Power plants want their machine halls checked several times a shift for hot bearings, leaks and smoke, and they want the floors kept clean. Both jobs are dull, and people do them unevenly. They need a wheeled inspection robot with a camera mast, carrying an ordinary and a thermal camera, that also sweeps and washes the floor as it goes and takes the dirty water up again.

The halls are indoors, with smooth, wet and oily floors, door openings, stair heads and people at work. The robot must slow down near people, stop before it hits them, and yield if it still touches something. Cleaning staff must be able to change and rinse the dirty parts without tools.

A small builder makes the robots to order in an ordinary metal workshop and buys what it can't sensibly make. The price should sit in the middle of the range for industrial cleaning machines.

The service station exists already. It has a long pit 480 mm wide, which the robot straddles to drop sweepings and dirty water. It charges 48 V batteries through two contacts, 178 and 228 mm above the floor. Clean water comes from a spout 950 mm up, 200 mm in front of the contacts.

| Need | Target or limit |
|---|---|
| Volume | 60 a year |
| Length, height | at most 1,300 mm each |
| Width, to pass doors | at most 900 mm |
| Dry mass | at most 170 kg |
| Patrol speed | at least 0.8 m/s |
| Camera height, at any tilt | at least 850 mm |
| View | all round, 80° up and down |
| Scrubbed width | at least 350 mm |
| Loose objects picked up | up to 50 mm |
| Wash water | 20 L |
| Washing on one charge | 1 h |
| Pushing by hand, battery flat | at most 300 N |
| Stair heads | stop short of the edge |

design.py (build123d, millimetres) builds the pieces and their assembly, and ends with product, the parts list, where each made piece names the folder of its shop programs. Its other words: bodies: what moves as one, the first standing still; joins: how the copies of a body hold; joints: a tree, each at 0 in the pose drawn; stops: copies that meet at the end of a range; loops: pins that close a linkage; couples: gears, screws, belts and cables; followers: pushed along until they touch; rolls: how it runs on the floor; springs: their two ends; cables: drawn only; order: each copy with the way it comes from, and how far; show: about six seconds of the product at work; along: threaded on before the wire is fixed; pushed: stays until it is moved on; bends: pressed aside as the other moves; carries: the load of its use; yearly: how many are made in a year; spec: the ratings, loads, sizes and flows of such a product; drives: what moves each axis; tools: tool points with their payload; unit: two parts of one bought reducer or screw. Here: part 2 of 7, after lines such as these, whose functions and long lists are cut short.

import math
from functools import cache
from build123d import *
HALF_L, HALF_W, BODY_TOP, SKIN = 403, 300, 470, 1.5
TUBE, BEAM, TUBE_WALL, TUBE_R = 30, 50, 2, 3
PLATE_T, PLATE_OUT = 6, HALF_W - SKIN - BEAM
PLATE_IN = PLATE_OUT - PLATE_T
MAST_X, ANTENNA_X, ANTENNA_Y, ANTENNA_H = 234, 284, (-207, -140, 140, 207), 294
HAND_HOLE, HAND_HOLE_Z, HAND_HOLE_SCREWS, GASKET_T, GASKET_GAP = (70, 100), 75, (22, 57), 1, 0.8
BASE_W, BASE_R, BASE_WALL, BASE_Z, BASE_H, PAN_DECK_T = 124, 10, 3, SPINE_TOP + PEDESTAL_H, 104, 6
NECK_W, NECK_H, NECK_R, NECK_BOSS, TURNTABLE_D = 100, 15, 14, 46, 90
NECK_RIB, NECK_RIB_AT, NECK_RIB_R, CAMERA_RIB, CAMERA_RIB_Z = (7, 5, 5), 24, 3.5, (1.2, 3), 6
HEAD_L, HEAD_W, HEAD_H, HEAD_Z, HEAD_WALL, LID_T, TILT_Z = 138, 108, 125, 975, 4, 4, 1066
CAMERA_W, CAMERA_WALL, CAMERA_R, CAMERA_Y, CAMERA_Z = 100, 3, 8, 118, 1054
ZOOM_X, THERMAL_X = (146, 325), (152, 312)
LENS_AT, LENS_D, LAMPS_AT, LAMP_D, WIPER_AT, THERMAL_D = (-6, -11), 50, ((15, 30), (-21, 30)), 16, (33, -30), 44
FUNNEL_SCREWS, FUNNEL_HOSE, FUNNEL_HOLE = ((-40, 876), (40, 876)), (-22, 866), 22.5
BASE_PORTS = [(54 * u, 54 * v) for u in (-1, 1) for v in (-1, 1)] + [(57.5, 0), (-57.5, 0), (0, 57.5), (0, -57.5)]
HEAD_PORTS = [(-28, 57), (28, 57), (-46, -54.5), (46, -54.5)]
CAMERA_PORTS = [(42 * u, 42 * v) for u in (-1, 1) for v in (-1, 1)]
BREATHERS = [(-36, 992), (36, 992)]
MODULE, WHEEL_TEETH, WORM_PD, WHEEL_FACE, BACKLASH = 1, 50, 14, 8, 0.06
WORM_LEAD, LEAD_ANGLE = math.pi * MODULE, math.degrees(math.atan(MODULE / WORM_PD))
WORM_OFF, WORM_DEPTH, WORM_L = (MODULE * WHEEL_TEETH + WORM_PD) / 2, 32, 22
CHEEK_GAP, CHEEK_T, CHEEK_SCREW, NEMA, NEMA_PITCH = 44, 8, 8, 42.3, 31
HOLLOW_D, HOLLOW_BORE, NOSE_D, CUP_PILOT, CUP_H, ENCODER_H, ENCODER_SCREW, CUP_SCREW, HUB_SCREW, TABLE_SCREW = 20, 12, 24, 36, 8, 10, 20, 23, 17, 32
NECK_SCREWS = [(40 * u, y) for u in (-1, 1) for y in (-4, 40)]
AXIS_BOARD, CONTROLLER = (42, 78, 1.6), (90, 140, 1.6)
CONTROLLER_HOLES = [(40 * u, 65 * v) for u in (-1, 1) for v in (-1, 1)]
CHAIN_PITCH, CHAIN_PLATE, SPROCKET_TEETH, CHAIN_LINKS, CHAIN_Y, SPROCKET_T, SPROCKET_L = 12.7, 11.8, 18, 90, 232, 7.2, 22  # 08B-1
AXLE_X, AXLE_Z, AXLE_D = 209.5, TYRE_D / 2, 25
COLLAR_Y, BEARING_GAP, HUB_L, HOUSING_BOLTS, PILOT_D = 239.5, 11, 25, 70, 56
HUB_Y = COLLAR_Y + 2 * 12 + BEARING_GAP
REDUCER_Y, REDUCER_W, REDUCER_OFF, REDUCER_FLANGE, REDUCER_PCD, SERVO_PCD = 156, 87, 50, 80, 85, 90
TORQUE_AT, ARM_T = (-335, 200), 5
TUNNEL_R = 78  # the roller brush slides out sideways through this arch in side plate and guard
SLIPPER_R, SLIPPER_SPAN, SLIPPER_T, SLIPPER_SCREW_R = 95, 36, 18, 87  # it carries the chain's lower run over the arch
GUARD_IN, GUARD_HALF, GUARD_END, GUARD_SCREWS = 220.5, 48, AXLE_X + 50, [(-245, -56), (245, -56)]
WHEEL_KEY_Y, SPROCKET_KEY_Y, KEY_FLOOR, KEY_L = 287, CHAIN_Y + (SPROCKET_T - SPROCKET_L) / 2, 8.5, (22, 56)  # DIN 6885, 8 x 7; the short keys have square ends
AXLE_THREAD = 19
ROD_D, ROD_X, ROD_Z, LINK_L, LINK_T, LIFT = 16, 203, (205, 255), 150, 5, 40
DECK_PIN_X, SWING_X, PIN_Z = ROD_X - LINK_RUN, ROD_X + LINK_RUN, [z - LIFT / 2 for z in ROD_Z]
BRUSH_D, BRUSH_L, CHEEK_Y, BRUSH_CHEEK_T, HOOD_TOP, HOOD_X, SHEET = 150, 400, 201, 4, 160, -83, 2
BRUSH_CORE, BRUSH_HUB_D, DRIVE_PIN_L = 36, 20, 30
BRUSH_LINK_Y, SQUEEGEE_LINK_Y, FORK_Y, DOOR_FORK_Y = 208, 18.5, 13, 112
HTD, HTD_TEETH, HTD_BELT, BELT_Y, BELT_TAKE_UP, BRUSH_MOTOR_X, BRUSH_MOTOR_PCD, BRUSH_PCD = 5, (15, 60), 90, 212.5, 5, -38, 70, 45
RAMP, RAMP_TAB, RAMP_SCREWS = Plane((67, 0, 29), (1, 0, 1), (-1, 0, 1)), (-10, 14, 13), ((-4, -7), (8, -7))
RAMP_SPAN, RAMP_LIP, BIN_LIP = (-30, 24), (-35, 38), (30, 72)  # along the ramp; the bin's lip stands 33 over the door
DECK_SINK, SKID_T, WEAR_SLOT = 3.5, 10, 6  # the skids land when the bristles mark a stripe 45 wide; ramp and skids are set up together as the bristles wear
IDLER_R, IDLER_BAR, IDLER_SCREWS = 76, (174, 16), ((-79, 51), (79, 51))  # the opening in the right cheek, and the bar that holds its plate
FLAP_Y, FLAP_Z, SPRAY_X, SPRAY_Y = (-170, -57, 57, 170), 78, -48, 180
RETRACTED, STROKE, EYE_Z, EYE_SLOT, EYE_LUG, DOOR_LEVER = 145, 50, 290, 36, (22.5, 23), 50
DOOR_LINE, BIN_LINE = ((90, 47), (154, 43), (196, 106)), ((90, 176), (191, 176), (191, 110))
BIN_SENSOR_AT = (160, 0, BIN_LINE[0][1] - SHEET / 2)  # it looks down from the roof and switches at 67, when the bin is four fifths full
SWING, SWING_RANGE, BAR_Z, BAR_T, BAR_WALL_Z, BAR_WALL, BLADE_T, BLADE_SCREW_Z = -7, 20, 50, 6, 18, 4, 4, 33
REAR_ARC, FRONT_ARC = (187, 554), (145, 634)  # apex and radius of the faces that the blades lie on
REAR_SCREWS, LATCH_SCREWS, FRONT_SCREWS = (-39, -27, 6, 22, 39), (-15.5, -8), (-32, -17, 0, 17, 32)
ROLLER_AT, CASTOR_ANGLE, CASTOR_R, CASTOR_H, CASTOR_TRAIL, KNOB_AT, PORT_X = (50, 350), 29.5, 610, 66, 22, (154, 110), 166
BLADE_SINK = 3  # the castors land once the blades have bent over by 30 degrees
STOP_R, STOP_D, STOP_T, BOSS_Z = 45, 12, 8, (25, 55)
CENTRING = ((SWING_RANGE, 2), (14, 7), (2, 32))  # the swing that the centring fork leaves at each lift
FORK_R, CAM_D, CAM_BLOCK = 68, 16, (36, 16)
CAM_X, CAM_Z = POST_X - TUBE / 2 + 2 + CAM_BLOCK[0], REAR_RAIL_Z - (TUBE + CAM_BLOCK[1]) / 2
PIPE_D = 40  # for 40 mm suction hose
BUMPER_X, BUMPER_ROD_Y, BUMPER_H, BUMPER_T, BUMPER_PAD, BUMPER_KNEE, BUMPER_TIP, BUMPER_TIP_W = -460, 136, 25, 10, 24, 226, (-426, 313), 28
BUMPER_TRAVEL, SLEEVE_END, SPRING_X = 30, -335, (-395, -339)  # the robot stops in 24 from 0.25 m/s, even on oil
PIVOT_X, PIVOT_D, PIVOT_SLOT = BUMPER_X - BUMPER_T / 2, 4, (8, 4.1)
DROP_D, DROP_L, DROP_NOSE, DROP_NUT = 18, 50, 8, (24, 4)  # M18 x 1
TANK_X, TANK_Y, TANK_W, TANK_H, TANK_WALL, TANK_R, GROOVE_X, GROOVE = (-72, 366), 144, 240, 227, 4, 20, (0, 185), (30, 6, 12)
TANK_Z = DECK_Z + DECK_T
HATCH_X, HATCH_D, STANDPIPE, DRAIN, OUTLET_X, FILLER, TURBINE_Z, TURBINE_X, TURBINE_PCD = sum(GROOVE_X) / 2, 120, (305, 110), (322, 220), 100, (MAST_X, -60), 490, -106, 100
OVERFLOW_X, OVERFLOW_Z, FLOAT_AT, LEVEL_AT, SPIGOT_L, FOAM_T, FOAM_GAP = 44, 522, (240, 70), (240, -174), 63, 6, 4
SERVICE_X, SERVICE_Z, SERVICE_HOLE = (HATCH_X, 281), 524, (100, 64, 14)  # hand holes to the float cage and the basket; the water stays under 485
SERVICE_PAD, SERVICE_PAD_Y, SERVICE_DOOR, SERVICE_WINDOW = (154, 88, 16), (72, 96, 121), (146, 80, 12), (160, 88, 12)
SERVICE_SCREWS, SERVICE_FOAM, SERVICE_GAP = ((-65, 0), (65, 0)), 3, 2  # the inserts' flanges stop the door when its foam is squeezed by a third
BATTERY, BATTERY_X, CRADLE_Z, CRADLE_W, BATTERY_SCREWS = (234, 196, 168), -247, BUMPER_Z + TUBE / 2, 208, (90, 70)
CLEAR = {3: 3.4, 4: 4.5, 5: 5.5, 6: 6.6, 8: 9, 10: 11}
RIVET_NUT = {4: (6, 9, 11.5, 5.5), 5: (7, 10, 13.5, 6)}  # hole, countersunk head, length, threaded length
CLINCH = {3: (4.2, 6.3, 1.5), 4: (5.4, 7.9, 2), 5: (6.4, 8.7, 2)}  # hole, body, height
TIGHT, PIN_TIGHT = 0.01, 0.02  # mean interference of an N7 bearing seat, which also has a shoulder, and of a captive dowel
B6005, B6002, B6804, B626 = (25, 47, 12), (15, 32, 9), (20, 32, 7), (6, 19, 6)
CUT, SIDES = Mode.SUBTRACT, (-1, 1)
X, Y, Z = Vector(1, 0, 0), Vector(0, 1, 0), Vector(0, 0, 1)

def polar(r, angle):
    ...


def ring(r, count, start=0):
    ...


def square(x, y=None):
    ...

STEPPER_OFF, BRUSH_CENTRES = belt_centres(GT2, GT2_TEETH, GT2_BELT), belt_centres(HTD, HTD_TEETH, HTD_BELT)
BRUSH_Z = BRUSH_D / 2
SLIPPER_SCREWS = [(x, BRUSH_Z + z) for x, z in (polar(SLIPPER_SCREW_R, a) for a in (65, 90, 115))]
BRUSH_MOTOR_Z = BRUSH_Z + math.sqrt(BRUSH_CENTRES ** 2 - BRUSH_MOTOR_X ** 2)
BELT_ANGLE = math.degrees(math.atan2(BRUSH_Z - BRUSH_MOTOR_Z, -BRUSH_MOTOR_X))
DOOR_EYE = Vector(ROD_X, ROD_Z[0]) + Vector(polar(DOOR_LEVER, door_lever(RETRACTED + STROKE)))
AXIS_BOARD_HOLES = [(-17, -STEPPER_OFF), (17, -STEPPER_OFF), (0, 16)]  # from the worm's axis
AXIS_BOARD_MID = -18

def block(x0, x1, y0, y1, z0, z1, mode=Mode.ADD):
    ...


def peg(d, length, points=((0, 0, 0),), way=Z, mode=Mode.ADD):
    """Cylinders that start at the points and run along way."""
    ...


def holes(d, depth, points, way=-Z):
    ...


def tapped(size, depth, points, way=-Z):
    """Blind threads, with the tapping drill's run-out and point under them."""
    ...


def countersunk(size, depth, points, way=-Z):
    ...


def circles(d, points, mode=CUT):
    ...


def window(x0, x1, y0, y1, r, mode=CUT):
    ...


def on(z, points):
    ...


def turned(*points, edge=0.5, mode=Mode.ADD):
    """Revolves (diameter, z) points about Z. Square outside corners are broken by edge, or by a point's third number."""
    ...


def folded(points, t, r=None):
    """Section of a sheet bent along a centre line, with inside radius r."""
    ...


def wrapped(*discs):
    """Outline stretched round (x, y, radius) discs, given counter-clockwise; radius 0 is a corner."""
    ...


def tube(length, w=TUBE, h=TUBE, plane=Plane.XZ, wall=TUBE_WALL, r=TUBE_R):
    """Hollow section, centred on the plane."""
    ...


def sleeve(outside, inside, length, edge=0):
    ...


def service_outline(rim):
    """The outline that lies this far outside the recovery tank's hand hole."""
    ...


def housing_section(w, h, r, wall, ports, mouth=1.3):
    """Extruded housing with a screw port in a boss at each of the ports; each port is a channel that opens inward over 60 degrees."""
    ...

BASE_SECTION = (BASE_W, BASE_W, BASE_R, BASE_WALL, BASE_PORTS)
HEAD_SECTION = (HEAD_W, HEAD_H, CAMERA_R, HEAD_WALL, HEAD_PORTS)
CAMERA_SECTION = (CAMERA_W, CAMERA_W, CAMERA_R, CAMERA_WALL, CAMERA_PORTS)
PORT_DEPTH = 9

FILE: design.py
@cache
def make_pan_base():
    with BuildPart() as base:
        extrude(housing_section(*BASE_SECTION), BASE_H - GASKET_GAP)
        holes(3, PORT_DEPTH, on(BASE_H - GASKET_GAP, BASE_PORTS))
        holes(3, PORT_DEPTH, on(0, BASE_PORTS[:4]), Z)
        holes(CLEAR[4], BASE_WALL, [(BASE_W / 2, y, z - BASE_Z) for y, z in FUNNEL_SCREWS], -X)
        holes(22, BASE_WALL, [(BASE_W / 2, FUNNEL_HOSE[0], FUNNEL_HOSE[1] - BASE_Z)], -X)
    return base.part


CHEEK_SCREWS = [(x, y - WORM_OFF) for x, y in square((CHEEK_GAP + CHEEK_T) / 2, CHEEK_SCREW)]
STAY_SCREWS, SLIP_SCREWS, ENCODER_SCREWS = [(s * 7, 42) for s in SIDES], [(s * 7, 17) for s in SIDES], ring(ENCODER_SCREW, 2)


@cache
def make_pan_deck():
    with BuildPart() as deck:
        with BuildSketch():
            RectangleRounded(BASE_W, BASE_W, BASE_R)
            circles(NECK_BOSS + 0.3, [(0, 0)])
            circles(CLEAR[3], BASE_PORTS)
            circles(CLEAR[4], NECK_SCREWS)
            circles(3, STAY_SCREWS)
        extrude(amount=PAN_DECK_T)
        countersunk(3, PAN_DECK_T, on(PAN_DECK_T, CHEEK_SCREWS))
    return deck.part


def neck_foot(spare=0):
    """The neck's outline with two low ribs on each side; spare is left between the ribs."""
    (length, width, _), side = NECK_RIB, NECK_W + 2 * spare
    with BuildSketch(mode=Mode.PRIVATE) as foot:
        RectangleRounded(side, side, NECK_R + spare)
        with PolarLocations(NECK_RIB_AT, 4):
            RectangleRounded(width, side + 2 * length, 2)
        fillet(foot.vertices().filter_by(lambda v: abs(max(abs(v.X), abs(v.Y)) - side / 2) < 0.01 and min(abs(v.X), abs(v.Y)) < NECK_RIB_AT + width), NECK_RIB_R)
    return foot.sketch


@cache
def make_neck():
    boss = -PAN_DECK_T - CUP_H
    with BuildPart() as neck:
        with BuildSketch():
            RectangleRounded(NECK_W, NECK_W, NECK_R)
        extrude(amount=NECK_H)
        extrude(neck_foot(), NECK_RIB[2])
        peg(NECK_BOSS, -boss, way=-Z)
        holes(32 - TIGHT, NECK_H - boss - 1, [(0, 0, NECK_H)])  # two 6804 bearings and the lip seal, on a shoulder that carries the head
        holes(28, 1, [(0, 0, boss)], Z)
        tapped(4, 8, on(0, NECK_SCREWS), Z)
        tapped(3, 7, on(boss, ENCODER_SCREWS), Z)
    return neck.part


@cache
def make_pan_spacer():
    return sleeve(31.9, 28, PAN_DECK_T + NECK_H - 4 - B6804[2], 0.3)


TABLE_Z = BASE_Z + BASE_H + PAN_DECK_T + NECK_H + 1
TABLE_H, SET_FLAT = HEAD_Z - TABLE_Z, HOLLOW_D / 2 - 1


@cache
def make_turntable():
    with BuildPart() as table:
        turned((HOLLOW_D, -5), (NOSE_D, -5), (NOSE_D, 0), (TURNTABLE_D, 0), (TURNTABLE_D, TABLE_H), (HOLLOW_D, TABLE_H))
        countersunk(4, TABLE_H, on(0, ring(TABLE_SCREW, 4, 45)), Z)
        holes(5, TURNTABLE_D / 2, [(0, 0, TABLE_H / 2)], X)
        holes(CLEAR[5], 23, [(TURNTABLE_D / 2, 0, TABLE_H / 2)], -X)
    return table.part


WHEEL_SET_Z = -CUP_H - ENCODER_H - 5
PAN_SHAFT_Z = (-WORM_DEPTH - WHEEL_FACE / 2 - 2, HEAD_Z - 1 - BASE_Z - BASE_H)
PAN_FLATS = (WHEEL_SET_Z, TABLE_Z + TABLE_H / 2 - BASE_Z - BASE_H)
HUB_FACE, HUB_T, TILT_WALL = CAMERA_Y - CAMERA_W / 2 + CAMERA_WALL, 10, HEAD_W / 2 - HEAD_WALL
TILT_FLATS, TILT_SLOT = (TILT_WALL + WHEEL_SET_Z, HUB_FACE + HUB_T / 2, -HUB_FACE - HUB_T / 2), (-16, 36, 8)


def hollow_shaft(z0, z1, flats, *waist):
    turned((HOLLOW_BORE, z0), (HOLLOW_D, z0), *waist, (HOLLOW_D, z1), (HOLLOW_BORE, z1))
    for z in flats:
        block(SET_FLAT, HOLLOW_D, -HOLLOW_D, HOLLOW_D, z - 3, z + 3, CUT)


@cache
def make_pan_shaft():
    with BuildPart() as shaft:
        hollow_shaft(*PAN_SHAFT_Z, PAN_FLATS)
    return shaft.part


@cache
def make_tilt_shaft():
    with BuildPart() as shaft:
        z0, z1 = (TILT_SLOT[0] + s * (TILT_SLOT[1] / 2 + 3) for s in SIDES)
        hollow_shaft(-HUB_FACE - HUB_T, HUB_FACE + HUB_T, TILT_FLATS, (HOLLOW_D, z0, 0), (HOLLOW_D - 1, z0), (HOLLOW_D - 1, z1), (HOLLOW_D, z1, 0))
        with BuildSketch(Plane.XZ):  # the camera leads enter here; the waist keeps the slot's edges off the bearing and the seal
            with Locations((0, TILT_SLOT[0])):
                SlotOverall(*TILT_SLOT[1:], rotation=90)
        extrude(amount=-HOLLOW_D, mode=CUT)
    return shaft.part


def wheel_blank():
    tip, half, hub = MODULE * (WHEEL_TEETH + 2), WHEEL_FACE / 2, WORM_DEPTH - CUP_H - ENCODER_H
    with BuildPart() as blank:
        turned((HOLLOW_D, -half), (tip, -half, 0), (tip, half, 0), (32, half), (32, hub), (HOLLOW_D, hub))
    return blank.part


@cache
def make_worm_wheel():
    pitch, pressure = MODULE * WHEEL_TEETH / 2, math.radians(20)
    base, root, tip = pitch * math.cos(pressure), pitch - 1.25 * MODULE, pitch + MODULE
    involute = lambda r: math.tan(math.acos(base / r)) - math.acos(base / r)
    half = lambda r: math.degrees((WORM_LEAD / 2 - BACKLASH) / (2 * pitch) + involute(pitch) - involute(r))
    twist = math.degrees(WHEEL_FACE * math.tan(math.radians(LEAD_ANGLE)) / pitch)
    step = 360 / WHEEL_TEETH
    with BuildPart() as wheel:
        with BuildSketch(Plane.XY.offset(-WHEEL_FACE / 2), mode=Mode.PRIVATE) as teeth:
            with BuildLine():
                for a in (k * step - twist / 2 for k in range(WHEEL_TEETH)):
                    ThreePointArc(*[polar(r, a - half(r)) for r in (root, pitch, tip)])
                    Line(polar(tip, a - half(tip)), polar(tip, a + half(tip)))
                    ThreePointArc(*[polar(r, a + half(r)) for r in (tip, pitch, root)])
                    Line(polar(root, a + half(root)), polar(root, a + step - half(root)))
            make_face()
        add(Solid.extrude_linear_with_rotation(teeth.sketch.face(), (0, 0, -WHEEL_FACE / 2), Z * WHEEL_FACE, twist))
        holes(root, WHEEL_FACE, [(0, 0, WHEEL_FACE / 2)])
        with BuildPart(mode=Mode.ADD):
            add(wheel_blank())
            peg(2 * root - 2, 2 * WORM_DEPTH, [(0, 0, -WORM_DEPTH)], mode=Mode.INTERSECT)
        holes(5, 20, [(0, 0, WORM_DEPTH + WHEEL_SET_Z)], X)
    return wheel.part


WORM_SEAT, WORM_END = CHEEK_GAP / 2, CHEEK_GAP / 2 + CHEEK_T + 17
WORM_NECK, WORM_FLAT = 8.5, (WORM_END - 13, 2.5)
WORM_GAP = WORM_LEAD / 2 + BACKLASH  # width of the groove on the pitch line


def worm_blank():
    tip = WORM_PD + 2 * MODULE
    with BuildPart() as blank:
        turned((0, -WORM_SEAT - 6), (6, -WORM_SEAT - 6), (6, -WORM_SEAT), (WORM_NECK, -WORM_SEAT), (WORM_NECK, -WORM_L / 2), (tip, -WORM_L / 2, 0), (tip, WORM_L / 2, 0),
               (WORM_NECK, WORM_L / 2), (WORM_NECK, WORM_SEAT), (6, WORM_SEAT), (6, WORM_END), (0, WORM_END), edge=0.3)
    return blank.part


@cache
def make_worm():
    pitch, flank = WORM_PD / 2, math.tan(math.radians(20))
    with BuildPart(mode=Mode.PRIVATE) as groove:
        with BuildLine() as path:
            Helix(WORM_LEAD, WORM_LEAD, pitch)
        with BuildSketch(Plane.XZ):
            Polygon(*[(pitch + h, s * (WORM_GAP / 2 + h * flank)) for h, s in ((-1.25 * MODULE, -1), (1.3 * MODULE, -1), (1.3 * MODULE, 1), (-1.25 * MODULE, 1))], align=None)
        sweep(path=path.line, is_frenet=True)
    with BuildPart() as worm:
        add(worm_blank())
        for k in range(-5, 5):
            with Locations((0, 0, k * WORM_LEAD)):
                add(groove.part, mode=CUT)
        block(WORM_FLAT[1], 4, -4, 4, WORM_FLAT[0] - 3, WORM_FLAT[0] + 3, CUT)  # flat for the pulley's set screw
    return worm.part


@cache
def make_worm_cheek():
    motor = -STEPPER_OFF
    with BuildPart() as cheek:
        with BuildSketch() as outline:
            Polygon((-14, WORM_DEPTH), (-14, motor + 28), (-21, motor + 21), (-21, motor - 21), (21, motor - 21), (21, motor + 21), (14, motor + 28), (14, WORM_DEPTH), align=None)
            fillet(outline.vertices().filter_by(lambda v: abs(abs(v.X) - 14) < 0.1 and v.Y < 0), 8)
            circles(23, [(0, motor)])  # the motor shifts 0.5 each way to set the belt
            circles(4, [(x, motor + y) for x, y in square(NEMA_PITCH / 2)])
            circles(3, AXIS_BOARD_HOLES)
            circles(15, [(0, 0)])
        extrude(amount=CHEEK_T)
        holes(19 - TIGHT, 6, [(0, 0, CHEEK_T)])  # seat of a 626 bearing
        tapped(3, 9, [(s * CHEEK_SCREW, WORM_DEPTH, CHEEK_T / 2) for s in SIDES], -Y)
    return cheek.part


SLIP_Z = PAN_SHAFT_Z[0] - 4


@cache
def make_slip_ring_stay():
    with BuildPart() as stay:
        with BuildSketch(Plane.YZ):
            add(folded([(48, -1), (31, -1), (31, SLIP_Z - 1), (12, SLIP_Z - 1)], SHEET))
        extrude(amount=13, both=True)
        holes(CLEAR[3], SHEET, on(0, STAY_SCREWS) + on(SLIP_Z, SLIP_SCREWS))
    return stay.part


HEAD_MID = HEAD_Z + HEAD_H / 2


@cache
def make_head_body():
    half, axis = HEAD_L / 2 - LID_T - GASKET_GAP, TILT_Z - HEAD_MID
    with BuildPart() as body:
        with BuildSketch(Plane.YZ):
            add(housing_section(*HEAD_SECTION))
        extrude(amount=half, both=True)
        for s in SIDES:
            holes(3, PORT_DEPTH, [(s * half, y, z) for y, z in HEAD_PORTS], X * -s)
            holes(CUP_PILOT + 0.1, HEAD_WALL, [(0, s * HEAD_W / 2, axis)], Y * -s)
            countersunk(3, HEAD_WALL, [(x, s * HEAD_W / 2, axis + z) for x, z in ring(CUP_SCREW, 4, 45)], Y * -s)
        countersunk(3, HEAD_WALL, [(x, HEAD_W / 2, axis + z) for x, z in CHEEK_SCREWS], -Y)
        holes(CLEAR[4], HEAD_WALL, on(-HEAD_H / 2, ring(TABLE_SCREW, 4, 45)), Z)
        holes(16, HEAD_WALL, [(0, 0, -HEAD_H / 2)], Z)
        holes(5, HEAD_WALL, [(x, -HEAD_W / 2, z - HEAD_MID) for x, z in BREATHERS], Y)
    return body.part


def end_plate(section, *openings):
    with BuildPart() as plate:
        with BuildSketch():
            RectangleRounded(*section[:3])
            for d, points in openings:
                circles(d, points)
        extrude(amount=LID_T)
        countersunk(3, LID_T, on(LID_T, section[4]))
    return plate.part


@cache
def make_head_lid():
    return end_plate(HEAD_SECTION)


@cache
def make_bearing_cup():
    with BuildPart() as cup:
        turned((28, -CUP_H, 0), (56, -CUP_H), (56, 0), (CUP_PILOT, 0), (CUP_PILOT, HEAD_WALL, 0.3), (32 - TIGHT, HEAD_WALL, 0.3), (32 - TIGHT, -B6804[2]), (28, -B6804[2], 0))
        holes(3, CUP_H, on(0, ring(CUP_SCREW, 4, 45) + ENCODER_SCREWS))
    return cup.part


@cache
def make_camera_hub():
    nose = TILT_WALL - HUB_FACE
    with BuildPart() as hub:
        turned((HOLLOW_D, nose), (NOSE_D, nose), (NOSE_D, 0), (44, 0), (44, HUB_T), (HOLLOW_D, HUB_T))
        holes(3, HUB_T, on(HUB_T, ring(HUB_SCREW, 4, 45)))
        holes(5, 22, [(0, 0, HUB_T / 2)], X)
    return hub.part


MODULE_SCREWS = (30, 60)  # behind the face plate


def camera_section(s):
    """One extrusion serves both cameras; its two ribs face the head."""
    with BuildSketch(mode=Mode.PRIVATE) as section:
        add(housing_section(*CAMERA_SECTION))
        with Locations(*[(-s * CAMERA_W / 2, TILT_Z - CAMERA_Z + u * CAMERA_RIB_Z) for u in SIDES]):
            RectangleRounded(2 * CAMERA_RIB[0], CAMERA_RIB[1], 0.8)
    return section.sketch


def camera_box(span, s, lens_y):
    """Housing of one camera, about the tilt axis's place along it; s is its side of the head."""
    x0, x1, axis = span[0] + LID_T + GASKET_GAP - MAST_X, span[1] - LID_T - GASKET_GAP - MAST_X, TILT_Z - CAMERA_Z
    with BuildPart() as box:
        with BuildSketch(Plane.YZ.offset(x0)):
            add(camera_section(s))
        extrude(amount=x1 - x0)
        holes(3, PORT_DEPTH, [(x0, y, z) for y, z in CAMERA_PORTS], X)
        holes(3, PORT_DEPTH, [(x1, y, z) for y, z in CAMERA_PORTS], -X)
        holes(NOSE_D + 0.5, CAMERA_WALL + CAMERA_RIB[0], [(0, -s * (CAMERA_W / 2 + CAMERA_RIB[0]), axis)], Y * s)
        countersunk(3, CAMERA_WALL, [(x, -s * CAMERA_W / 2, axis + z) for x, z in ring(HUB_SCREW, 4, 45)], Y * s)
        holes(10, CAMERA_WALL, [(0, s * CAMERA_W / 2, axis)], Y * -s)
        countersunk(3, CAMERA_WALL, [(x0 - GASKET_GAP + x, lens_y, -CAMERA_W / 2) for x in MODULE_SCREWS], Z)
    return box.part


@cache
def make_zoom_box():
    return camera_box(ZOOM_X, -1, LENS_AT[0])


@cache
def make_thermal_box():
    return camera_box(THERMAL_X, 1, 0)


@cache
def make_zoom_face():
    return end_plate(CAMERA_SECTION, (LENS_D + 0.2, [(-LENS_AT[0], LENS_AT[1])]), (LAMP_D + 0.2, [(-y, z) for y, z in LAMPS_AT]), (8, [(-WIPER_AT[0], WIPER_AT[1])]))


@cache
def make_thermal_face():
    return end_plate(CAMERA_SECTION, (THERMAL_D + 0.2, [(0, 0)]))


@cache
def make_camera_back():
    return end_plate(CAMERA_SECTION)


def board(size, mounts):
    with BuildPart() as bare:
        with BuildSketch():
            RectangleRounded(*size[:2], 2)
            circles(3.2, mounts)
        extrude(amount=size[2])
    return bare.part


@cache
def make_axis_board():
    return board(AXIS_BOARD, [(x, y - AXIS_BOARD_MID) for x, y in AXIS_BOARD_HOLES])


@cache
def make_controller_board():
    return board(CONTROLLER, CONTROLLER_HOLES)


# ---------------------------------------------------------------- running gear

SPROCKET_FACE, SHORT_KEYS = CHAIN_Y + SPROCKET_T / 2, [(y, KEY_L[0] + 8) for y in (WHEEL_KEY_Y, SPROCKET_KEY_Y)]


def axle(inner_end, keys):
    """z is measured from the collar that the inner bearing stands on."""
    z0, collar, z1 = inner_end - COLLAR_Y, SPROCKET_FACE - COLLAR_Y, HUB_Y + HUB_L - 1 - COLLAR_Y
    with BuildPart() as shaft:
        turned((0, z0), (AXLE_D, z0, 1), (AXLE_D, collar), (31, collar), (31, 0), (AXLE_D, 0), (AXLE_D, z1, 1), (0, z1))
        tapped(8, AXLE_THREAD, [(0, 0, z1)])
        with BuildSketch(Plane.YZ.offset(KEY_FLOOR)):
            for y, length in keys:
                with Locations((0, y - COLLAR_Y)):
                    SlotOverall(length, 8, rotation=90)
        extrude(amount=AXLE_D, mode=CUT)
    return shaft.part


@cache
def make_front_axle():
    return axle(REDUCER_Y - 44, SHORT_KEYS + [(REDUCER_Y, KEY_L[1])])


@cache
def make_rear_axle():
    return axle(SPROCKET_FACE - SPROCKET_L, SHORT_KEYS)


@cache
def make_axle_housing():
    flange, clip, seat = PLATE_OUT - COLLAR_Y, HUB_Y - COLLAR_Y, 47 - TIGHT
    with BuildPart() as housing:  # two 6005 bearings, a DIN 472 ring and a 40 x 52 x 7 lip seal
        turned((41, -3), (PILOT_D, -3), (PILOT_D, flange), (118, flange), (118, flange + 10), (64, flange + 10), (64, clip + 11), (52, clip + 11), (52, clip + 4),
               (seat, clip + 4), (seat, clip + 1.85, 0), (49.5, clip + 1.85), (49.5, clip), (seat, clip, 0), (seat, 0), (41, 0))
        holes(CLEAR[6], 10, on(flange + 10, square(HOUSING_BOLTS / 2)))
    return housing.part


@cache
def make_axle_spacer():
    return sleeve(31, AXLE_D + 0.2, BEARING_GAP, 0.3)


@cache
def make_hub_washer():
    return sleeve(40, CLEAR[8], 3, 0.8)


@cache
def make_chain_guard():
    wall, foot, brim, flap = GUARD_IN + SKIN / 2, PLATE_IN - SKIN / 2, GUARD_HALF + 15, GUARD_END + 4
    with BuildPart() as guard:
        with BuildSketch(Plane.YZ):
            add(folded([(-brim, foot), (-GUARD_HALF, foot), (-GUARD_HALF, wall), (GUARD_HALF, wall)], SKIN))
        extrude(amount=GUARD_END, both=True)
        with BuildSketch(Plane.XZ.offset(-GUARD_HALF)):  # the ends are folded in to keep fingers from the sprockets
            add(folded([(-flap, foot), (-flap, wall), (flap, wall), (flap, foot)], SKIN))
        extrude(amount=2 * GUARD_HALF - 8)
        with BuildSketch(Plane.XY.offset(GUARD_IN)):
            window(-130, 130, 0, GUARD_HALF + 20, 10, Mode.ADD)
        extrude(amount=SKIN)
        with BuildSketch(Plane.XY.offset(GUARD_IN)):
            window(-TUNNEL_R, TUNNEL_R, -2 * AXLE_Z, BRUSH_Z + TUNNEL_R - AXLE_Z, TUNNEL_R - 10, Mode.ADD)
        extrude(amount=PLATE_IN - GUARD_IN, mode=CUT)
        with BuildSketch(Plane.XY.offset(GUARD_IN)):
            with Locations(*[(s * AXLE_X, GUARD_HALF) for s in SIDES]):
                SlotCenterToCenter(2 * GUARD_HALF, 60, rotation=90)
        extrude(amount=SKIN, mode=CUT)
        holes(CLEAR[4], SKIN, on(PLATE_IN, GUARD_SCREWS))
    return guard.part


@cache
def make_chain_slipper():
    with BuildPart() as slipper:
        with BuildSketch():
            with BuildLine(mode=Mode.PRIVATE) as middle:
                CenterArc((0, BRUSH_Z), (TUNNEL_R + SLIPPER_R) / 2, 90 - SLIPPER_SPAN, 2 * SLIPPER_SPAN)
            SlotArc(middle.edge(), SLIPPER_R - TUNNEL_R)
            circles(5, SLIPPER_SCREWS)
        extrude(amount=SLIPPER_T)
    return slipper.part


@cache
def make_torque_arm():
    with BuildPart() as arm:
        with BuildSketch():
            add(wrapped((0, 0, 54), (TORQUE_AT[0] + AXLE_X, TORQUE_AT[1] - AXLE_Z, 16)))
            circles(62, [(0, 0)])
            circles(CLEAR[8], ring(REDUCER_PCD / 2, 4, 45))
            circles(CLEAR[10], [(TORQUE_AT[0] + AXLE_X, TORQUE_AT[1] - AXLE_Z)])
        extrude(amount=ARM_T)
    return arm.part


ARM_Y = REDUCER_Y + REDUCER_W / 2


@cache
def make_torque_sleeve():
    return sleeve(24, 10.5, PLATE_IN - ARM_Y - ARM_T, 0.5)


# ---------------------------------------------------------------- brush deck, bin and lifts

def rod_lead(end):
    """The taper at a rod's end, which picks up each link, bush and spacer as the rod is fed through."""
    return [(ROD_D - 1, end), (ROD_D, end - math.copysign(1, end))]


def rod(length):
    with BuildPart() as bar:
        turned((0, -length / 2), *rod_lead(-length / 2), *rod_lead(length / 2)[::-1], (0, length / 2), edge=0)
        for s in SIDES:
            tapped(5, 12, [(0, 0, s * length / 2)], Z * -s)
    return bar.part


DECK_ROD_Y, CARRIER_PIN_Y = BRUSH_LINK_Y + 3, SQUEEGEE_LINK_Y + 3
END_SPACER, SHORT_SPACER, LONG_SPACER = 31.5, 75, 181.5


@cache
def make_cross_rod():
    return rod(2 * PLATE_OUT)


@cache
def make_deck_rod():
    return rod(2 * DECK_ROD_Y)


@cache
def make_carrier_pin():
    return rod(2 * CARRIER_PIN_Y)


@cache
def make_end_spacer():
    return sleeve(20, 17, END_SPACER)


@cache
def make_short_spacer():
    return sleeve(20, 17, SHORT_SPACER)


@cache
def make_long_spacer():
    return sleeve(20, 17, LONG_SPACER)


@cache
def make_link():
    with BuildPart() as link:
        with BuildSketch():
            SlotCenterToCenter(LINK_L, 28)
            circles(ROD_D + 0.3, [(s * LINK_L / 2, 0) for s in SIDES])
        extrude(amount=LINK_T)
    return link.part


@cache
def make_long_tie():
    return sleeve(16, 12, 2 * BRUSH_LINK_Y - LINK_T)


@cache
def make_short_tie():
    return sleeve(16, 12, 2 * SQUEEGEE_LINK_Y - LINK_T)


@cache
def make_lift_lug():
    with BuildPart() as lug:
        with BuildSketch():
            add(wrapped((-14, HOOD_TOP, 0), (14, HOOD_TOP, 0), (14, EYE_Z - 18, 0), (0, EYE_Z, 10), (-14, EYE_Z - 18, 0)))
            circles(ROD_D + 0.3, [(0, z) for z in PIN_Z])
            with Locations((0, EYE_Z - EYE_SLOT / 2)):  # let down, the deck or squeegee follows the floor 10 down and 26 up by its own weight
                SlotCenterToCenter(EYE_SLOT, 6.2, rotation=90, mode=CUT)
        extrude(amount=LINK_T)
    return lug.part


PIN_GRIP = 2 * FORK_Y + LINK_T


@cache
def make_eye_pin():
    groove = -PIN_GRIP - 0.3
    with BuildPart() as pin:  # groove for a DIN 6799 5 clip
        turned((0, 2), (9, 2), (9, 0, 0), (6, 0), (6, groove, 0), (5, groove), (5, groove - 0.75), (6, groove - 0.75, 0), (6, groove - 3), (0, groove - 3))
    return pin.part


RAMP_HOLES = [(p.X, p.Z) for p in (RAMP.from_local_coords((u, 0, w)) for u, w in RAMP_SCREWS)]

@cache
def brush_cheek():
    with BuildPart() as cheek:
        with BuildSketch():
            add(wrapped((HOOD_X + 6, 24, 8), (69, 18, 7), (79, 28, 7), (80, HOOD_TOP, 6), (DECK_PIN_X, PIN_Z[1], 17), (BRUSH_MOTOR_X - 22, BRUSH_MOTOR_Z + 24, 14), (HOOD_X + 6, HOOD_TOP - 20, 8)))
            circles(ROD_D + 0.3, [(DECK_PIN_X, z) for z in PIN_Z])
            with Locations(*[(x, z + WEAR_SLOT / 2) for x, z in RAMP_HOLES]):
                SlotCenterToCenter(WEAR_SLOT, CLEAR[4], rotation=90, mode=CUT)
            with Locations((BRUSH_MOTOR_X, BRUSH_MOTOR_Z)):  # the motor slides to tension the belt
                SlotCenterToCenter(BELT_TAKE_UP, 50.3, rotation=BELT_ANGLE, mode=CUT)
                with Locations(*ring(BRUSH_MOTOR_PCD / 2, 4, 45)):
                    SlotCenterToCenter(BELT_TAKE_UP, CLEAR[4], rotation=BELT_ANGLE, mode=CUT)
        extrude(amount=BRUSH_CHEEK_T)
    return cheek.part


HOUSING_SCREWS, HUB_HOLE = [(x, BRUSH_Z + z) for x, z in ring(BRUSH_PCD / 2, 3, 90)], 24


@cache
def make_left_cheek():
    with BuildPart() as cheek:
        add(brush_cheek())
        holes(HUB_HOLE, BRUSH_CHEEK_T, [(0, BRUSH_Z, BRUSH_CHEEK_T)])
        countersunk(4, BRUSH_CHEEK_T, on(BRUSH_CHEEK_T, HOUSING_SCREWS))
    return cheek.part


@cache
def make_right_cheek():
    with BuildPart() as cheek:  # the roller slides out through it
        add(brush_cheek())
        with BuildSketch():
            circles(2 * IDLER_R, [(0, BRUSH_Z)], Mode.ADD)
            window(-54, 54, -20, BRUSH_Z, 2, Mode.ADD)
            circles(5, IDLER_SCREWS, Mode.ADD)
        extrude(amount=BRUSH_CHEEK_T, mode=CUT)
    return cheek.part


@cache
def make_idler_plate():
    with BuildPart() as plate:  # it centres in the right cheek and carries the roller's free bearing
        with BuildSketch():
            circles(2 * IDLER_R - 0.6, [(0, BRUSH_Z)], Mode.ADD)
            window(-IDLER_R, IDLER_R, -20, 16, 2)
            circles(HUB_HOLE, [(0, BRUSH_Z)])
        extrude(amount=BRUSH_CHEEK_T)
        countersunk(4, BRUSH_CHEEK_T, on(0, HOUSING_SCREWS), Z)
    return plate.part


@cache
def make_idler_bar():
    with BuildPart() as bar:
        with BuildSketch():
            with Locations((0, IDLER_SCREWS[0][1])):
                SlotOverall(*IDLER_BAR)
            circles(CLEAR[5], IDLER_SCREWS)
        extrude(amount=BRUSH_CHEEK_T)
    return bar.part


@cache
def make_deck_skid():
    with BuildPart() as skid:  # on the ramp's own screws, so that the lip always stands 2 over the floor
        with BuildSketch():
            add(wrapped((70, DECK_SINK + 8, 8), (80, DECK_SINK + 8, 8), (82, 29, 6), (77, 29, 6), (54, 12, 2)))
            circles(CLEAR[4], RAMP_HOLES)
        extrude(amount=SKID_T)
    return skid.part


@cache
def make_brush_hood():
    front, top = HOOD_X + SHEET / 2, HOOD_TOP - SHEET / 2
    with BuildPart() as hood:
        with BuildSketch(Plane.XZ):
            add(folded([(front, 62), (front, top - 20), (front + 20, top), (84, top)], SHEET))
        extrude(amount=CHEEK_Y, both=True)
        holes(CLINCH[4][0], SHEET, [(HOOD_X, y, FLAP_Z) for y in FLAP_Y], X)
        holes(12, SHEET, [(SPRAY_X, SPRAY_Y, HOOD_TOP)])
    return hood.part


@cache
def make_ramp():
    (start, end, drop), half = RAMP_TAB, CHEEK_Y - SHEET / 2
    with BuildPart() as ramp:
        with BuildSketch(Plane.YZ.offset(start)):
            add(folded([(-half, -drop), (-half, SHEET / 2), (half, SHEET / 2), (half, -drop)], SHEET))
        extrude(amount=end - start)
        block(*RAMP_SPAN, 2 * SHEET - CHEEK_Y, CHEEK_Y - 2 * SHEET, 0, SHEET)
        holes(CLINCH[4][0], 2 * CHEEK_Y, [(u, -CHEEK_Y, w) for u, w in RAMP_SCREWS], Y)
    return ramp.part


@cache
def make_ramp_lip():
    with BuildPart() as lip:  # its toe stands 5 beyond the steel; at work its tail lies on the bin's lip
        with BuildSketch():
            window(*RAMP_LIP, 2 * SHEET - CHEEK_Y, CHEEK_Y - 2 * SHEET, 2, Mode.ADD)
        extrude(amount=SHEET)
    return lip.part


@cache
def make_spray_bar():
    with BuildPart() as bar:
        tube(2 * CHEEK_Y, 12, 12, wall=1.5, r=2)
        holes(6, 1.5, [(0, SPRAY_Y, 6)])
        holes(1.5, 1.5, [(0, y, -6) for y in range(-175, 176, 50)], Z)
    return bar.part


NIPPLE_L = 25


@cache
def make_spray_nipple():
    return sleeve(10, 6, NIPPLE_L, 0.5)  # stem for a 10 mm push-in fitting


@cache
def make_flap():
    with BuildPart() as flap:
        with BuildSketch():
            window(-CHEEK_Y, CHEEK_Y, DECK_SINK + 2, FLAP_Z + 10, 2, Mode.ADD)
            circles(CLEAR[4], [(y, FLAP_Z) for y in FLAP_Y])
            for y in range(-150, 151, 60):  # slit into fingers that let 50 mm objects in
                window(y - 1.5, y + 1.5, -5, 58, 1.4)
        extrude(amount=3)
    return flap.part


@cache
def make_flap_strap():
    with BuildPart() as strap:
        with BuildSketch():
            RectangleRounded(2 * CHEEK_Y, 20, 2)
            circles(CLEAR[4], [(y, 0) for y in FLAP_Y])
        extrude(amount=SHEET)
    return strap.part


@cache
def make_brush_housing():
    with BuildPart() as housing:  # a 6002 bearing, shut in by the cheek
        turned((32 - TIGHT, 0), (56, 0), (56, 12), (26, 12), (26, 9), (32 - TIGHT, 9))
        holes(4, 12, on(12, ring(BRUSH_PCD / 2, 3, 90)))
    return housing.part


BRUSH_PULLEY_Z, BRUSH_FLAT = CHEEK_Y - BELT_Y, 6.5


@cache
def make_brush_hub():
    with BuildPart() as hub:
        turned((0, -18), (15 + TIGHT, -18), (15 + TIGHT, 9), (BRUSH_HUB_D, 9), (BRUSH_HUB_D, 40), (0, 40))
        holes(5 - PIN_TIGHT, BRUSH_HUB_D, [(-BRUSH_HUB_D / 2, 0, 32)], X)
        block(BRUSH_FLAT, 8, -8, 8, BRUSH_PULLEY_Z - 3, BRUSH_PULLEY_Z + 3, CUT)
    return hub.part


BIN_Y = BRUSH_LINK_Y - LINK_T / 2 - 0.5 - SHEET


@cache
def make_bin_side():
    front, top = BIN_LINE[0]
    with BuildPart() as side:
        with BuildSketch():
            Polygon((front, top + 3), (front, 41), (157, 36), (202, 103), (202, top + 3), align=None)
            add(wrapped((ROD_X - 16, 170, 0), (ROD_X - 1, 170, 0), (ROD_X, ROD_Z[0], 16), (ROD_X, ROD_Z[1], 16)))
            circles(ROD_D + 0.3, [(ROD_X, z) for z in ROD_Z])
        extrude(amount=SHEET)
    return side.part


@cache
def make_bin_roof():
    with BuildPart() as roof:
        with BuildSketch(Plane.XZ):
            add(folded(BIN_LINE, SHEET))
        extrude(amount=BIN_Y, both=True)
        holes(DROP_D + 0.5, SHEET, [BIN_SENSOR_AT], Z)
    return roof.part


@cache
def make_bin_lip():
    with BuildPart() as lip:  # it carries the ramp on; what slides forward in the bin is caught under it
        with BuildSketch() as outline:
            with Locations((sum(BIN_LIP) / 2, 0)):
                Rectangle(BIN_LIP[1] - BIN_LIP[0], 2 * BIN_Y)
            chamfer(outline.vertices().group_by(Axis.X)[0], 4)
        extrude(amount=SHEET)
    return lip.part


@cache
def make_bin_door():
    with BuildPart() as door:  # it opens only at the station, over a pit 480 wide between the tyres, which also takes the drain's water
        with BuildSketch(Plane.XZ):
            add(folded(DOOR_LINE, SHEET))
        extrude(amount=BIN_Y - 1, both=True)
    return door.part


@cache
def make_door_rib():
    top, way = Vector(DOOR_LINE[2]), (Vector(DOOR_LINE[1]) - Vector(DOOR_LINE[2])).normalized()
    out = Z.cross(way)
    seat = top + out * (SHEET / 2)
    with BuildPart() as rib:
        with BuildSketch():
            add(wrapped((ROD_X, ROD_Z[0], 14), (DOOR_EYE.X, DOOR_EYE.Y, 10)))
            Polygon((seat.X, ROD_Z[0]), seat, seat + way * 45, seat + way * 45 + out * 8, seat + out * 14, DOOR_EYE + X * 6, align=None)
            circles(18, [(ROD_X, ROD_Z[0])])
            circles(6.2, [DOOR_EYE])
        extrude(amount=LINK_T)
    return rib.part


# ---------------------------------------------------------------- squeegee

def band(arc, start, t, angles, heights, screws=(), d=CLEAR[4]):
    """A rolled strip about the centre of an arc, from start beyond its radius."""
    r = arc[1] + start
    with BuildSketch(Plane.XZ.rotated((0, 0, angles[0]))) as section:
        Polygon((r, heights[0]), (r + t, heights[0]), (r + t, heights[1]), (r, heights[1]), align=None)
    revolve(section.sketch, Axis.Z, angles[1] - angles[0])
    for a in screws:
        holes(d, t + 2, [(*polar(r - 1, a), BLADE_SCREW_Z)], Vector(polar(1, a)))


REAR_CENTRE, FRONT_CENTRE = REAR_ARC[0] - REAR_ARC[1], FRONT_ARC[0] - FRONT_ARC[1]
WALL_Z, STRAP_Z, REAR_SPAN, FRONT_SPAN = (BAR_WALL_Z, BAR_Z - BAR_T), (20, 46), 42.5, 35.6  # the steel ends 11 or more inside the guide rollers at every swing


@cache
def make_squeegee_plate():
    rear, front = (Vector(c, 0) + Vector(polar(arc[1], a)) for c, arc, a in ((REAR_CENTRE, REAR_ARC, REAR_SPAN), (FRONT_CENTRE, FRONT_ARC, FRONT_SPAN)))
    with BuildPart() as plate:
        with BuildSketch():
            with BuildLine():
                ThreePointArc((rear.X, -rear.Y), (REAR_ARC[0], 0), rear)
                Line(rear, front)
                ThreePointArc(front, (FRONT_ARC[0], 0), (front.X, -front.Y))
                Line((front.X, -front.Y), (rear.X, -rear.Y))
            make_face()
            circles(32, [(PORT_X, 0)])
            circles(6, [(KNOB_AT[0], s * KNOB_AT[1]) for s in SIDES])
            circles(6, [(ROLLER_AT[0], s * ROLLER_AT[1]) for s in SIDES])
        extrude(amount=BAR_T)
    return plate.part


@cache
def make_rear_wall():
    with BuildPart() as wall:
        band(REAR_ARC, -BAR_WALL, BAR_WALL, (-REAR_SPAN, REAR_SPAN), WALL_Z, REAR_SCREWS + LATCH_SCREWS, 4)
    return wall.part


@cache
def make_front_wall():
    with BuildPart() as wall:
        band(FRONT_ARC, 0, BAR_WALL, (-FRONT_SPAN, FRONT_SPAN), WALL_Z, FRONT_SCREWS, 4)
    return wall.part


@cache
def make_rear_blade():
    with BuildPart() as blade:
        band(REAR_ARC, 0, BLADE_T, (-47.5, 47.5), (0, BAR_Z - 1), REAR_SCREWS + LATCH_SCREWS)
    return blade.part


@cache
def make_front_blade():
    with BuildPart() as blade:
        band(FRONT_ARC, -BLADE_T, BLADE_T, (-39.8, 39.8), (0, BAR_Z - 1), FRONT_SCREWS)
        for a in range(-30, 31, 10):  # notches let the water in
            holes(10, BLADE_T + 2, [(*polar(FRONT_ARC[1] + 1, a), 1)], -Vector(polar(1, a)))
    return blade.part


@cache
def make_long_strap():
    with BuildPart() as strap:
        band(REAR_ARC, BLADE_T, SKIN, (-11, 42), STRAP_Z, REAR_SCREWS[2:] + LATCH_SCREWS[1:])
    return strap.part


@cache
def make_short_strap():
    with BuildPart() as strap:
        band(REAR_ARC, BLADE_T, SKIN, (-42, -12), STRAP_Z, REAR_SCREWS[:2] + LATCH_SCREWS[:1])
    return strap.part


@cache
def make_front_strap():
    with BuildPart() as strap:
        band(FRONT_ARC, -BLADE_T - SKIN, SKIN, (-35, 35), STRAP_Z, FRONT_SCREWS)
    return strap.part


CASTOR_Z = CASTOR_H + BLADE_SINK


@cache
def make_castor_bracket():
    step = REAR_ARC[1] - CASTOR_R
    with BuildPart() as bracket:
        with BuildSketch(Plane.XZ):
            add(folded([(step - 25, BAR_Z + 1.5), (step + 3, BAR_Z + 1.5), (step + 21, CASTOR_Z + 1.5), (18, CASTOR_Z + 1.5)], 3, 4))
        extrude(amount=20, both=True)
        holes(CLEAR[8], 3, [(0, 0, CASTOR_Z + 3)])
    return bracket.part


@cache
def make_suction_port():
    return sleeve(PIPE_D, PIPE_D - 3, 40)


@cache
def make_swing_arm():
    with BuildPart() as arm:
        with BuildSketch():
            add(wrapped((0, 0, 22), (KNOB_AT[0], -KNOB_AT[1], 18), (KNOB_AT[0], KNOB_AT[1], 18)))
            add(wrapped((95, 0, 20), (200, -75, 20), (200, 75, 20)), mode=CUT)
            circles(22.2, [(0, 0)])
            with Locations(*[(KNOB_AT[0] + 15, s * KNOB_AT[1]) for s in SIDES]):  # open to the rear: a squeegee that catches pulls out from under its knobs
                SlotCenterToCenter(30, CLEAR[6], mode=CUT)
            with BuildLine(mode=Mode.PRIVATE) as travel:
                CenterArc((0, 0), STOP_R, -SWING_RANGE, 2 * SWING_RANGE)
            SlotArc(travel.edge(), STOP_D + 0.2, mode=CUT)
        extrude(amount=ARM_T)
    return arm.part


@cache
def make_centring_fork():
    r, foot = CAM_D / 2, BAR_Z + ARM_T
    path = [((FORK_R + ARM_T) * math.tan(math.radians(swing)), CAM_Z - lift) for swing, lift in CENTRING]  # of the roller's middle
    path = [(path[0][0], CAM_Z), *path, (path[-1][0], CAM_Z - LIFT - 3)]
    half, top = path[0][0] + r + 4, path[1][1] - r + 2
    with BuildPart() as fork:  # as it rises round the roller on the frame, it turns the squeegee straight and keeps it so
        with BuildSketch(mode=Mode.PRIVATE) as notch:
            Polygon(*[(-u, z) for u, z in path], *path[::-1], align=None)
            offset(amount=r)
        with BuildSketch():
            Polygon((-25, foot), (25, foot), (half, top - 12), (half, top), (-half, top), (-half, top - 12), align=None)
            add(notch.sketch, mode=CUT)
        extrude(amount=ARM_T)
    return fork.part


@cache
def make_centring_roller():
    return sleeve(CAM_D, 8.1, 24.6, 0.5)


@cache
def make_swing_boss():
    with BuildPart() as boss:
        turned((18, BOSS_Z[0]), (28, BOSS_Z[0]), (28, BAR_Z), (22, BAR_Z), (22, BOSS_Z[1]), (18, BOSS_Z[1]))
    return boss.part


POST_Z, STOP_PLATE_Z = (BOSS_Z[0] - 1, BOSS_Z[1] + 1.3), BOSS_Z[1] + 2


@cache
def make_swing_post():
    low, high = POST_Z
    with BuildPart() as post:
        turned((0, low), (15.95, low), (15.95, high), (32, high), (32, HOOD_TOP), (0, HOOD_TOP))
        tapped(8, 16, [(0, 0, low)], Z)
    return post.part


@cache
def make_stop_plate():
    with BuildPart() as plate:
        with BuildSketch():
            add(wrapped((0, 0, 22), (STOP_R, 0, 14)))
            circles(32.2, [(0, 0)])
            circles(STOP_D + 0.2, [(STOP_R, 0)])
        extrude(amount=STOP_T)
    return plate.part


@cache
def make_stop_pin():
    with BuildPart() as pin:
        peg(STOP_D, STOP_PLATE_Z + STOP_T - BAR_Z + 1)
    return pin.part


# ---------------------------------------------------------------- bumper

def bumper_blank():
    with BuildPart() as blank:
        with BuildSketch(Plane.YZ):
            Rectangle(2 * BUMPER_KNEE, BUMPER_H)
            with Locations(*[(s * BUMPER_ROD_Y, 0) for s in SIDES]):
                RectangleRounded(16, 10.4, 3, mode=CUT)
        extrude(amount=BUMPER_T / 2, both=True)
    return blank.part


@cache
def make_bumper_bar():
    with BuildPart() as bar:  # it pivots on the left rod's pin and slides on the right one's, so that either end gives by itself
        add(bumper_blank())
        holes(PIVOT_SLOT[1], BUMPER_H, [(0, -BUMPER_ROD_Y, BUMPER_H / 2)])
        with BuildSketch():
            with Locations((0, BUMPER_ROD_Y)):
                SlotOverall(*PIVOT_SLOT, rotation=90)
        extrude(amount=BUMPER_H / 2, both=True, mode=CUT)
    return bar.part


@cache
def make_bumper_pad():
    face, knee, tip = BUMPER_X - BUMPER_T - BUMPER_PAD, Vector(BUMPER_X, BUMPER_KNEE), Vector(BUMPER_TIP)
    half = [(knee, 120), (tip, 6), (tip + Z.cross((tip - knee).normalized()) * BUMPER_TIP_W, 10), (Vector(face, BUMPER_KNEE), 220)]  # corners and their radii
    corners = half + [(Vector(p.X, -p.Y), r) for p, r in half[::-1]]
    with BuildPart() as pad:  # the wings are rubber alone, and bend where they meet the body
        with BuildSketch() as outline:
            Polygon(*[p for p, _ in corners], align=None)
            for p, r in corners:
                fillet(outline.vertices().sort_by_distance(p)[0], r)
            with Locations((BUMPER_X, 0)):
                Rectangle(2 * BUMPER_T, 2 * BUMPER_KNEE, mode=CUT)
        extrude(amount=BUMPER_H)
    return pad.part


def bumper_rod_blank():
    nose, shoulder, tail = 0.5 - BUMPER_T, SPRING_X[0] - BUMPER_X, SLEEVE_END - BUMPER_X
    with BuildPart() as bar:
        turned((0, nose), (10, nose), (10, shoulder, 0), (6, shoulder), (6, tail, 0.2), (3, tail), (3, tail + 1.5), (4, tail + 1.5, 0), (4, tail + 9), (0, tail + 9))
    return bar.part


@cache
def make_bumper_rod():
    with BuildPart() as bar:
        add(bumper_rod_blank())
        holes(PIVOT_D - PIN_TIGHT, 10, [(0, -5, PIVOT_X - BUMPER_X)], Y)
    return bar.part


SLEEVE_X, CLIP_AT = -HALF_L + SKIN, TUBE + 0.3


@cache
def make_bumper_sleeve():
    stop, seat, end = (x - SLEEVE_X for x in (SPRING_X[0] + BUMPER_TRAVEL, SPRING_X[1], SLEEVE_END))
    with BuildPart() as guide:  # groove for a DIN 471 ring; the rod's shoulder lands on the step in the bore
        turned((10.2, -6), (20, -6), (20, 0), (16.04, 0), (16.04, CLIP_AT, 0), (15.2, CLIP_AT), (15.2, CLIP_AT + 1.1), (16.04, CLIP_AT + 1.1, 0), (16.04, end),
               (6.2, end), (6.2, seat, 0), (8.8, seat), (8.8, stop, 0), (10.2, stop))
    return guide.part


SPRING_D, SPRING_WIRE, SPRING_COILS, SPRING_FREE = 8.4, 1, 19, 65  # 12 N at rest, 52 N pushed home


@cache
def make_bumper_spring():
    return sleeve(SPRING_D, SPRING_D - 2 * SPRING_WIRE, SPRING_X[1] - SPRING_X[0])


@cache
def make_bumper_flag():
    with BuildPart() as flag:
        with BuildSketch():
            window(-9, BUMPER_ROD_Y - CRADLE_W / 2 - 2, -9, 9, 2, Mode.ADD)
            circles(CLEAR[4], [(0, 0)])
        extrude(amount=SHEET)
    return flag.part


# ---------------------------------------------------------------- tanks

def tank_body(inset):
    """A tank as a solid, inset from its outer face: two hoop grooves stiffen it and take the straps."""
    width, depth, flank = GROOVE
    shift = inset * math.tan(math.atan2(depth, flank) / 2)
    rows = [(TANK_X[0] + inset, 0)]
    for x in GROOVE_X:
        rows += [(x - width / 2 - flank - shift, 0), (x - width / 2 - shift, depth), (x + width / 2 + shift, depth), (x + width / 2 + flank + shift, 0)]
    with BuildPart() as body:
        for x, sunk in rows + [(TANK_X[1] - inset, 0)]:
            with BuildSketch(Plane.YZ.offset(x)):
                RectangleRounded(TANK_W - 2 * (inset + sunk), TANK_H - 2 * (inset + sunk), TANK_R + 2 - inset - sunk)
        loft(ruled=True)
        ends = body.edges().group_by(Axis.X)
        fillet(ends[0] + ends[-1], TANK_R - 4 - inset)
    return body.part


HAND_HOLES = [Plane((x, SERVICE_PAD_Y[2], SERVICE_Z - TANK_Z - TANK_H / 2), X, Y) for x in SERVICE_X]


def recovery_body(inset):
    """The tank's body with the two pads that square its upper corner for the hand holes, and slope back into its top."""
    (width, height, r), (tail, knee, face), slope = SERVICE_PAD, SERVICE_PAD_Y, 0.45
    shift = inset * math.tan(math.atan(slope) / 2)
    with BuildPart() as body:
        for hole in HAND_HOLES:
            for y, less in ((tail + shift, inset + slope * (knee - tail)), (knee + shift, inset), (face - inset, inset)):
                with BuildSketch(hole.offset(y - face)):
                    RectangleRounded(width - 2 * less, height - 2 * less, r - less)
            loft(ruled=True)
        fillet(body.edges().group_by(Axis.Y)[-1], 6 - inset)
        add(tank_body(inset))
    return body.part


def tank_shell(body):
    add(body(0))
    add(body(TANK_WALL), mode=CUT)
    holes(HATCH_D, TANK_WALL, [(HATCH_X, 0, TANK_H / 2)])  # for assembly only


@cache
def make_clean_tank():
    with BuildPart() as tank:
        tank_shell(tank_body)
        holes(22, TANK_WALL, [(OUTLET_X, 0, -TANK_H / 2)], Z)
        holes(22, TANK_WALL, on(TANK_H / 2, [(FILLER[0], FILLER[1] + TANK_Y), (LEVEL_AT[0], LEVEL_AT[1] + TANK_Y)]))
        holes(22, TANK_WALL, [(OVERFLOW_X, TANK_W / 2, OVERFLOW_Z - TANK_Z - TANK_H / 2)], -Y)  # vent and overflow
    return tank.part


@cache
def make_recovery_tank():
    with BuildPart() as tank:
        tank_shell(recovery_body)
        holes(46, TANK_WALL, [(STANDPIPE[0], STANDPIPE[1] - TANK_Y, -TANK_H / 2)], Z)
        holes(30.5, TANK_WALL, [(DRAIN[0], DRAIN[1] - TANK_Y, -TANK_H / 2)], Z)
        holes(46, TANK_WALL, [(TANK_X[0], 0, TURBINE_Z - TANK_Z - TANK_H / 2)], X)
        holes(22, TANK_WALL, [(FLOAT_AT[0], FLOAT_AT[1] - TANK_Y, TANK_H / 2)])
        with BuildSketch(*HAND_HOLES):
            add(service_outline(0))
            circles(RIVET_NUT[5][0], SERVICE_SCREWS, Mode.ADD)
        extrude(amount=-TANK_WALL, mode=CUT)
    return tank.part


@cache
def make_tank_door():
    with BuildPart() as door:  # above the water; the vacuum draws it on too
        with BuildSketch():
            RectangleRounded(*SERVICE_DOOR)
            circles(CLEAR[5], SERVICE_SCREWS)
        extrude(amount=SHEET)
    return door.part


@cache
def make_tank_door_seal():
    with BuildPart() as seal:
        with BuildSketch():
            add(service_outline(6))
            add(service_outline(0.5), mode=CUT)
        extrude(amount=SERVICE_FOAM)
    return seal.part


@cache
def make_debris_basket():
    wall, nose = 2, STANDPIPE[0] - SERVICE_X[1]
    back, front = PIPE_D / 2 + 0.5, TANK_Y + SERVICE_PAD_Y[2] + SERVICE_GAP - 0.5 - STANDPIPE[1]  # from the standpipe's axis
    with BuildPart() as basket:  # a drawer behind the rear tank door, with its nose in the standpipe's mouth; nothing over 3 reaches the drain
        for rim, start, mode in ((-0.3, back, Mode.ADD), (-0.3 - wall, back + wall, CUT)):
            with BuildSketch(Plane.XZ.offset(-start)):
                add(service_outline(rim))
            extrude(amount=start - front, mode=mode)
        with BuildSketch(Plane.XZ.offset(-front)):  # the sill is its grip
            add(service_outline(-0.3))
            window(-SERVICE_HOLE[0], SERVICE_HOLE[0], 0, SERVICE_HOLE[1], 1)
        extrude(amount=wall)
        peg(PIPE_MOUTH - 0.6, 8, [(nose, back, 0)], -Y)
        holes(PIPE_MOUTH - 4, 8 + wall, [(nose, back + wall, 0)], -Y)
        with BuildSketch():
            with Locations((0, (back + front) / 2 - 4)):
                with GridLocations(6, 58, 12, 2):
                    Rectangle(3, 52)
        extrude(amount=SERVICE_HOLE[1], both=True, mode=CUT)
    return basket.part
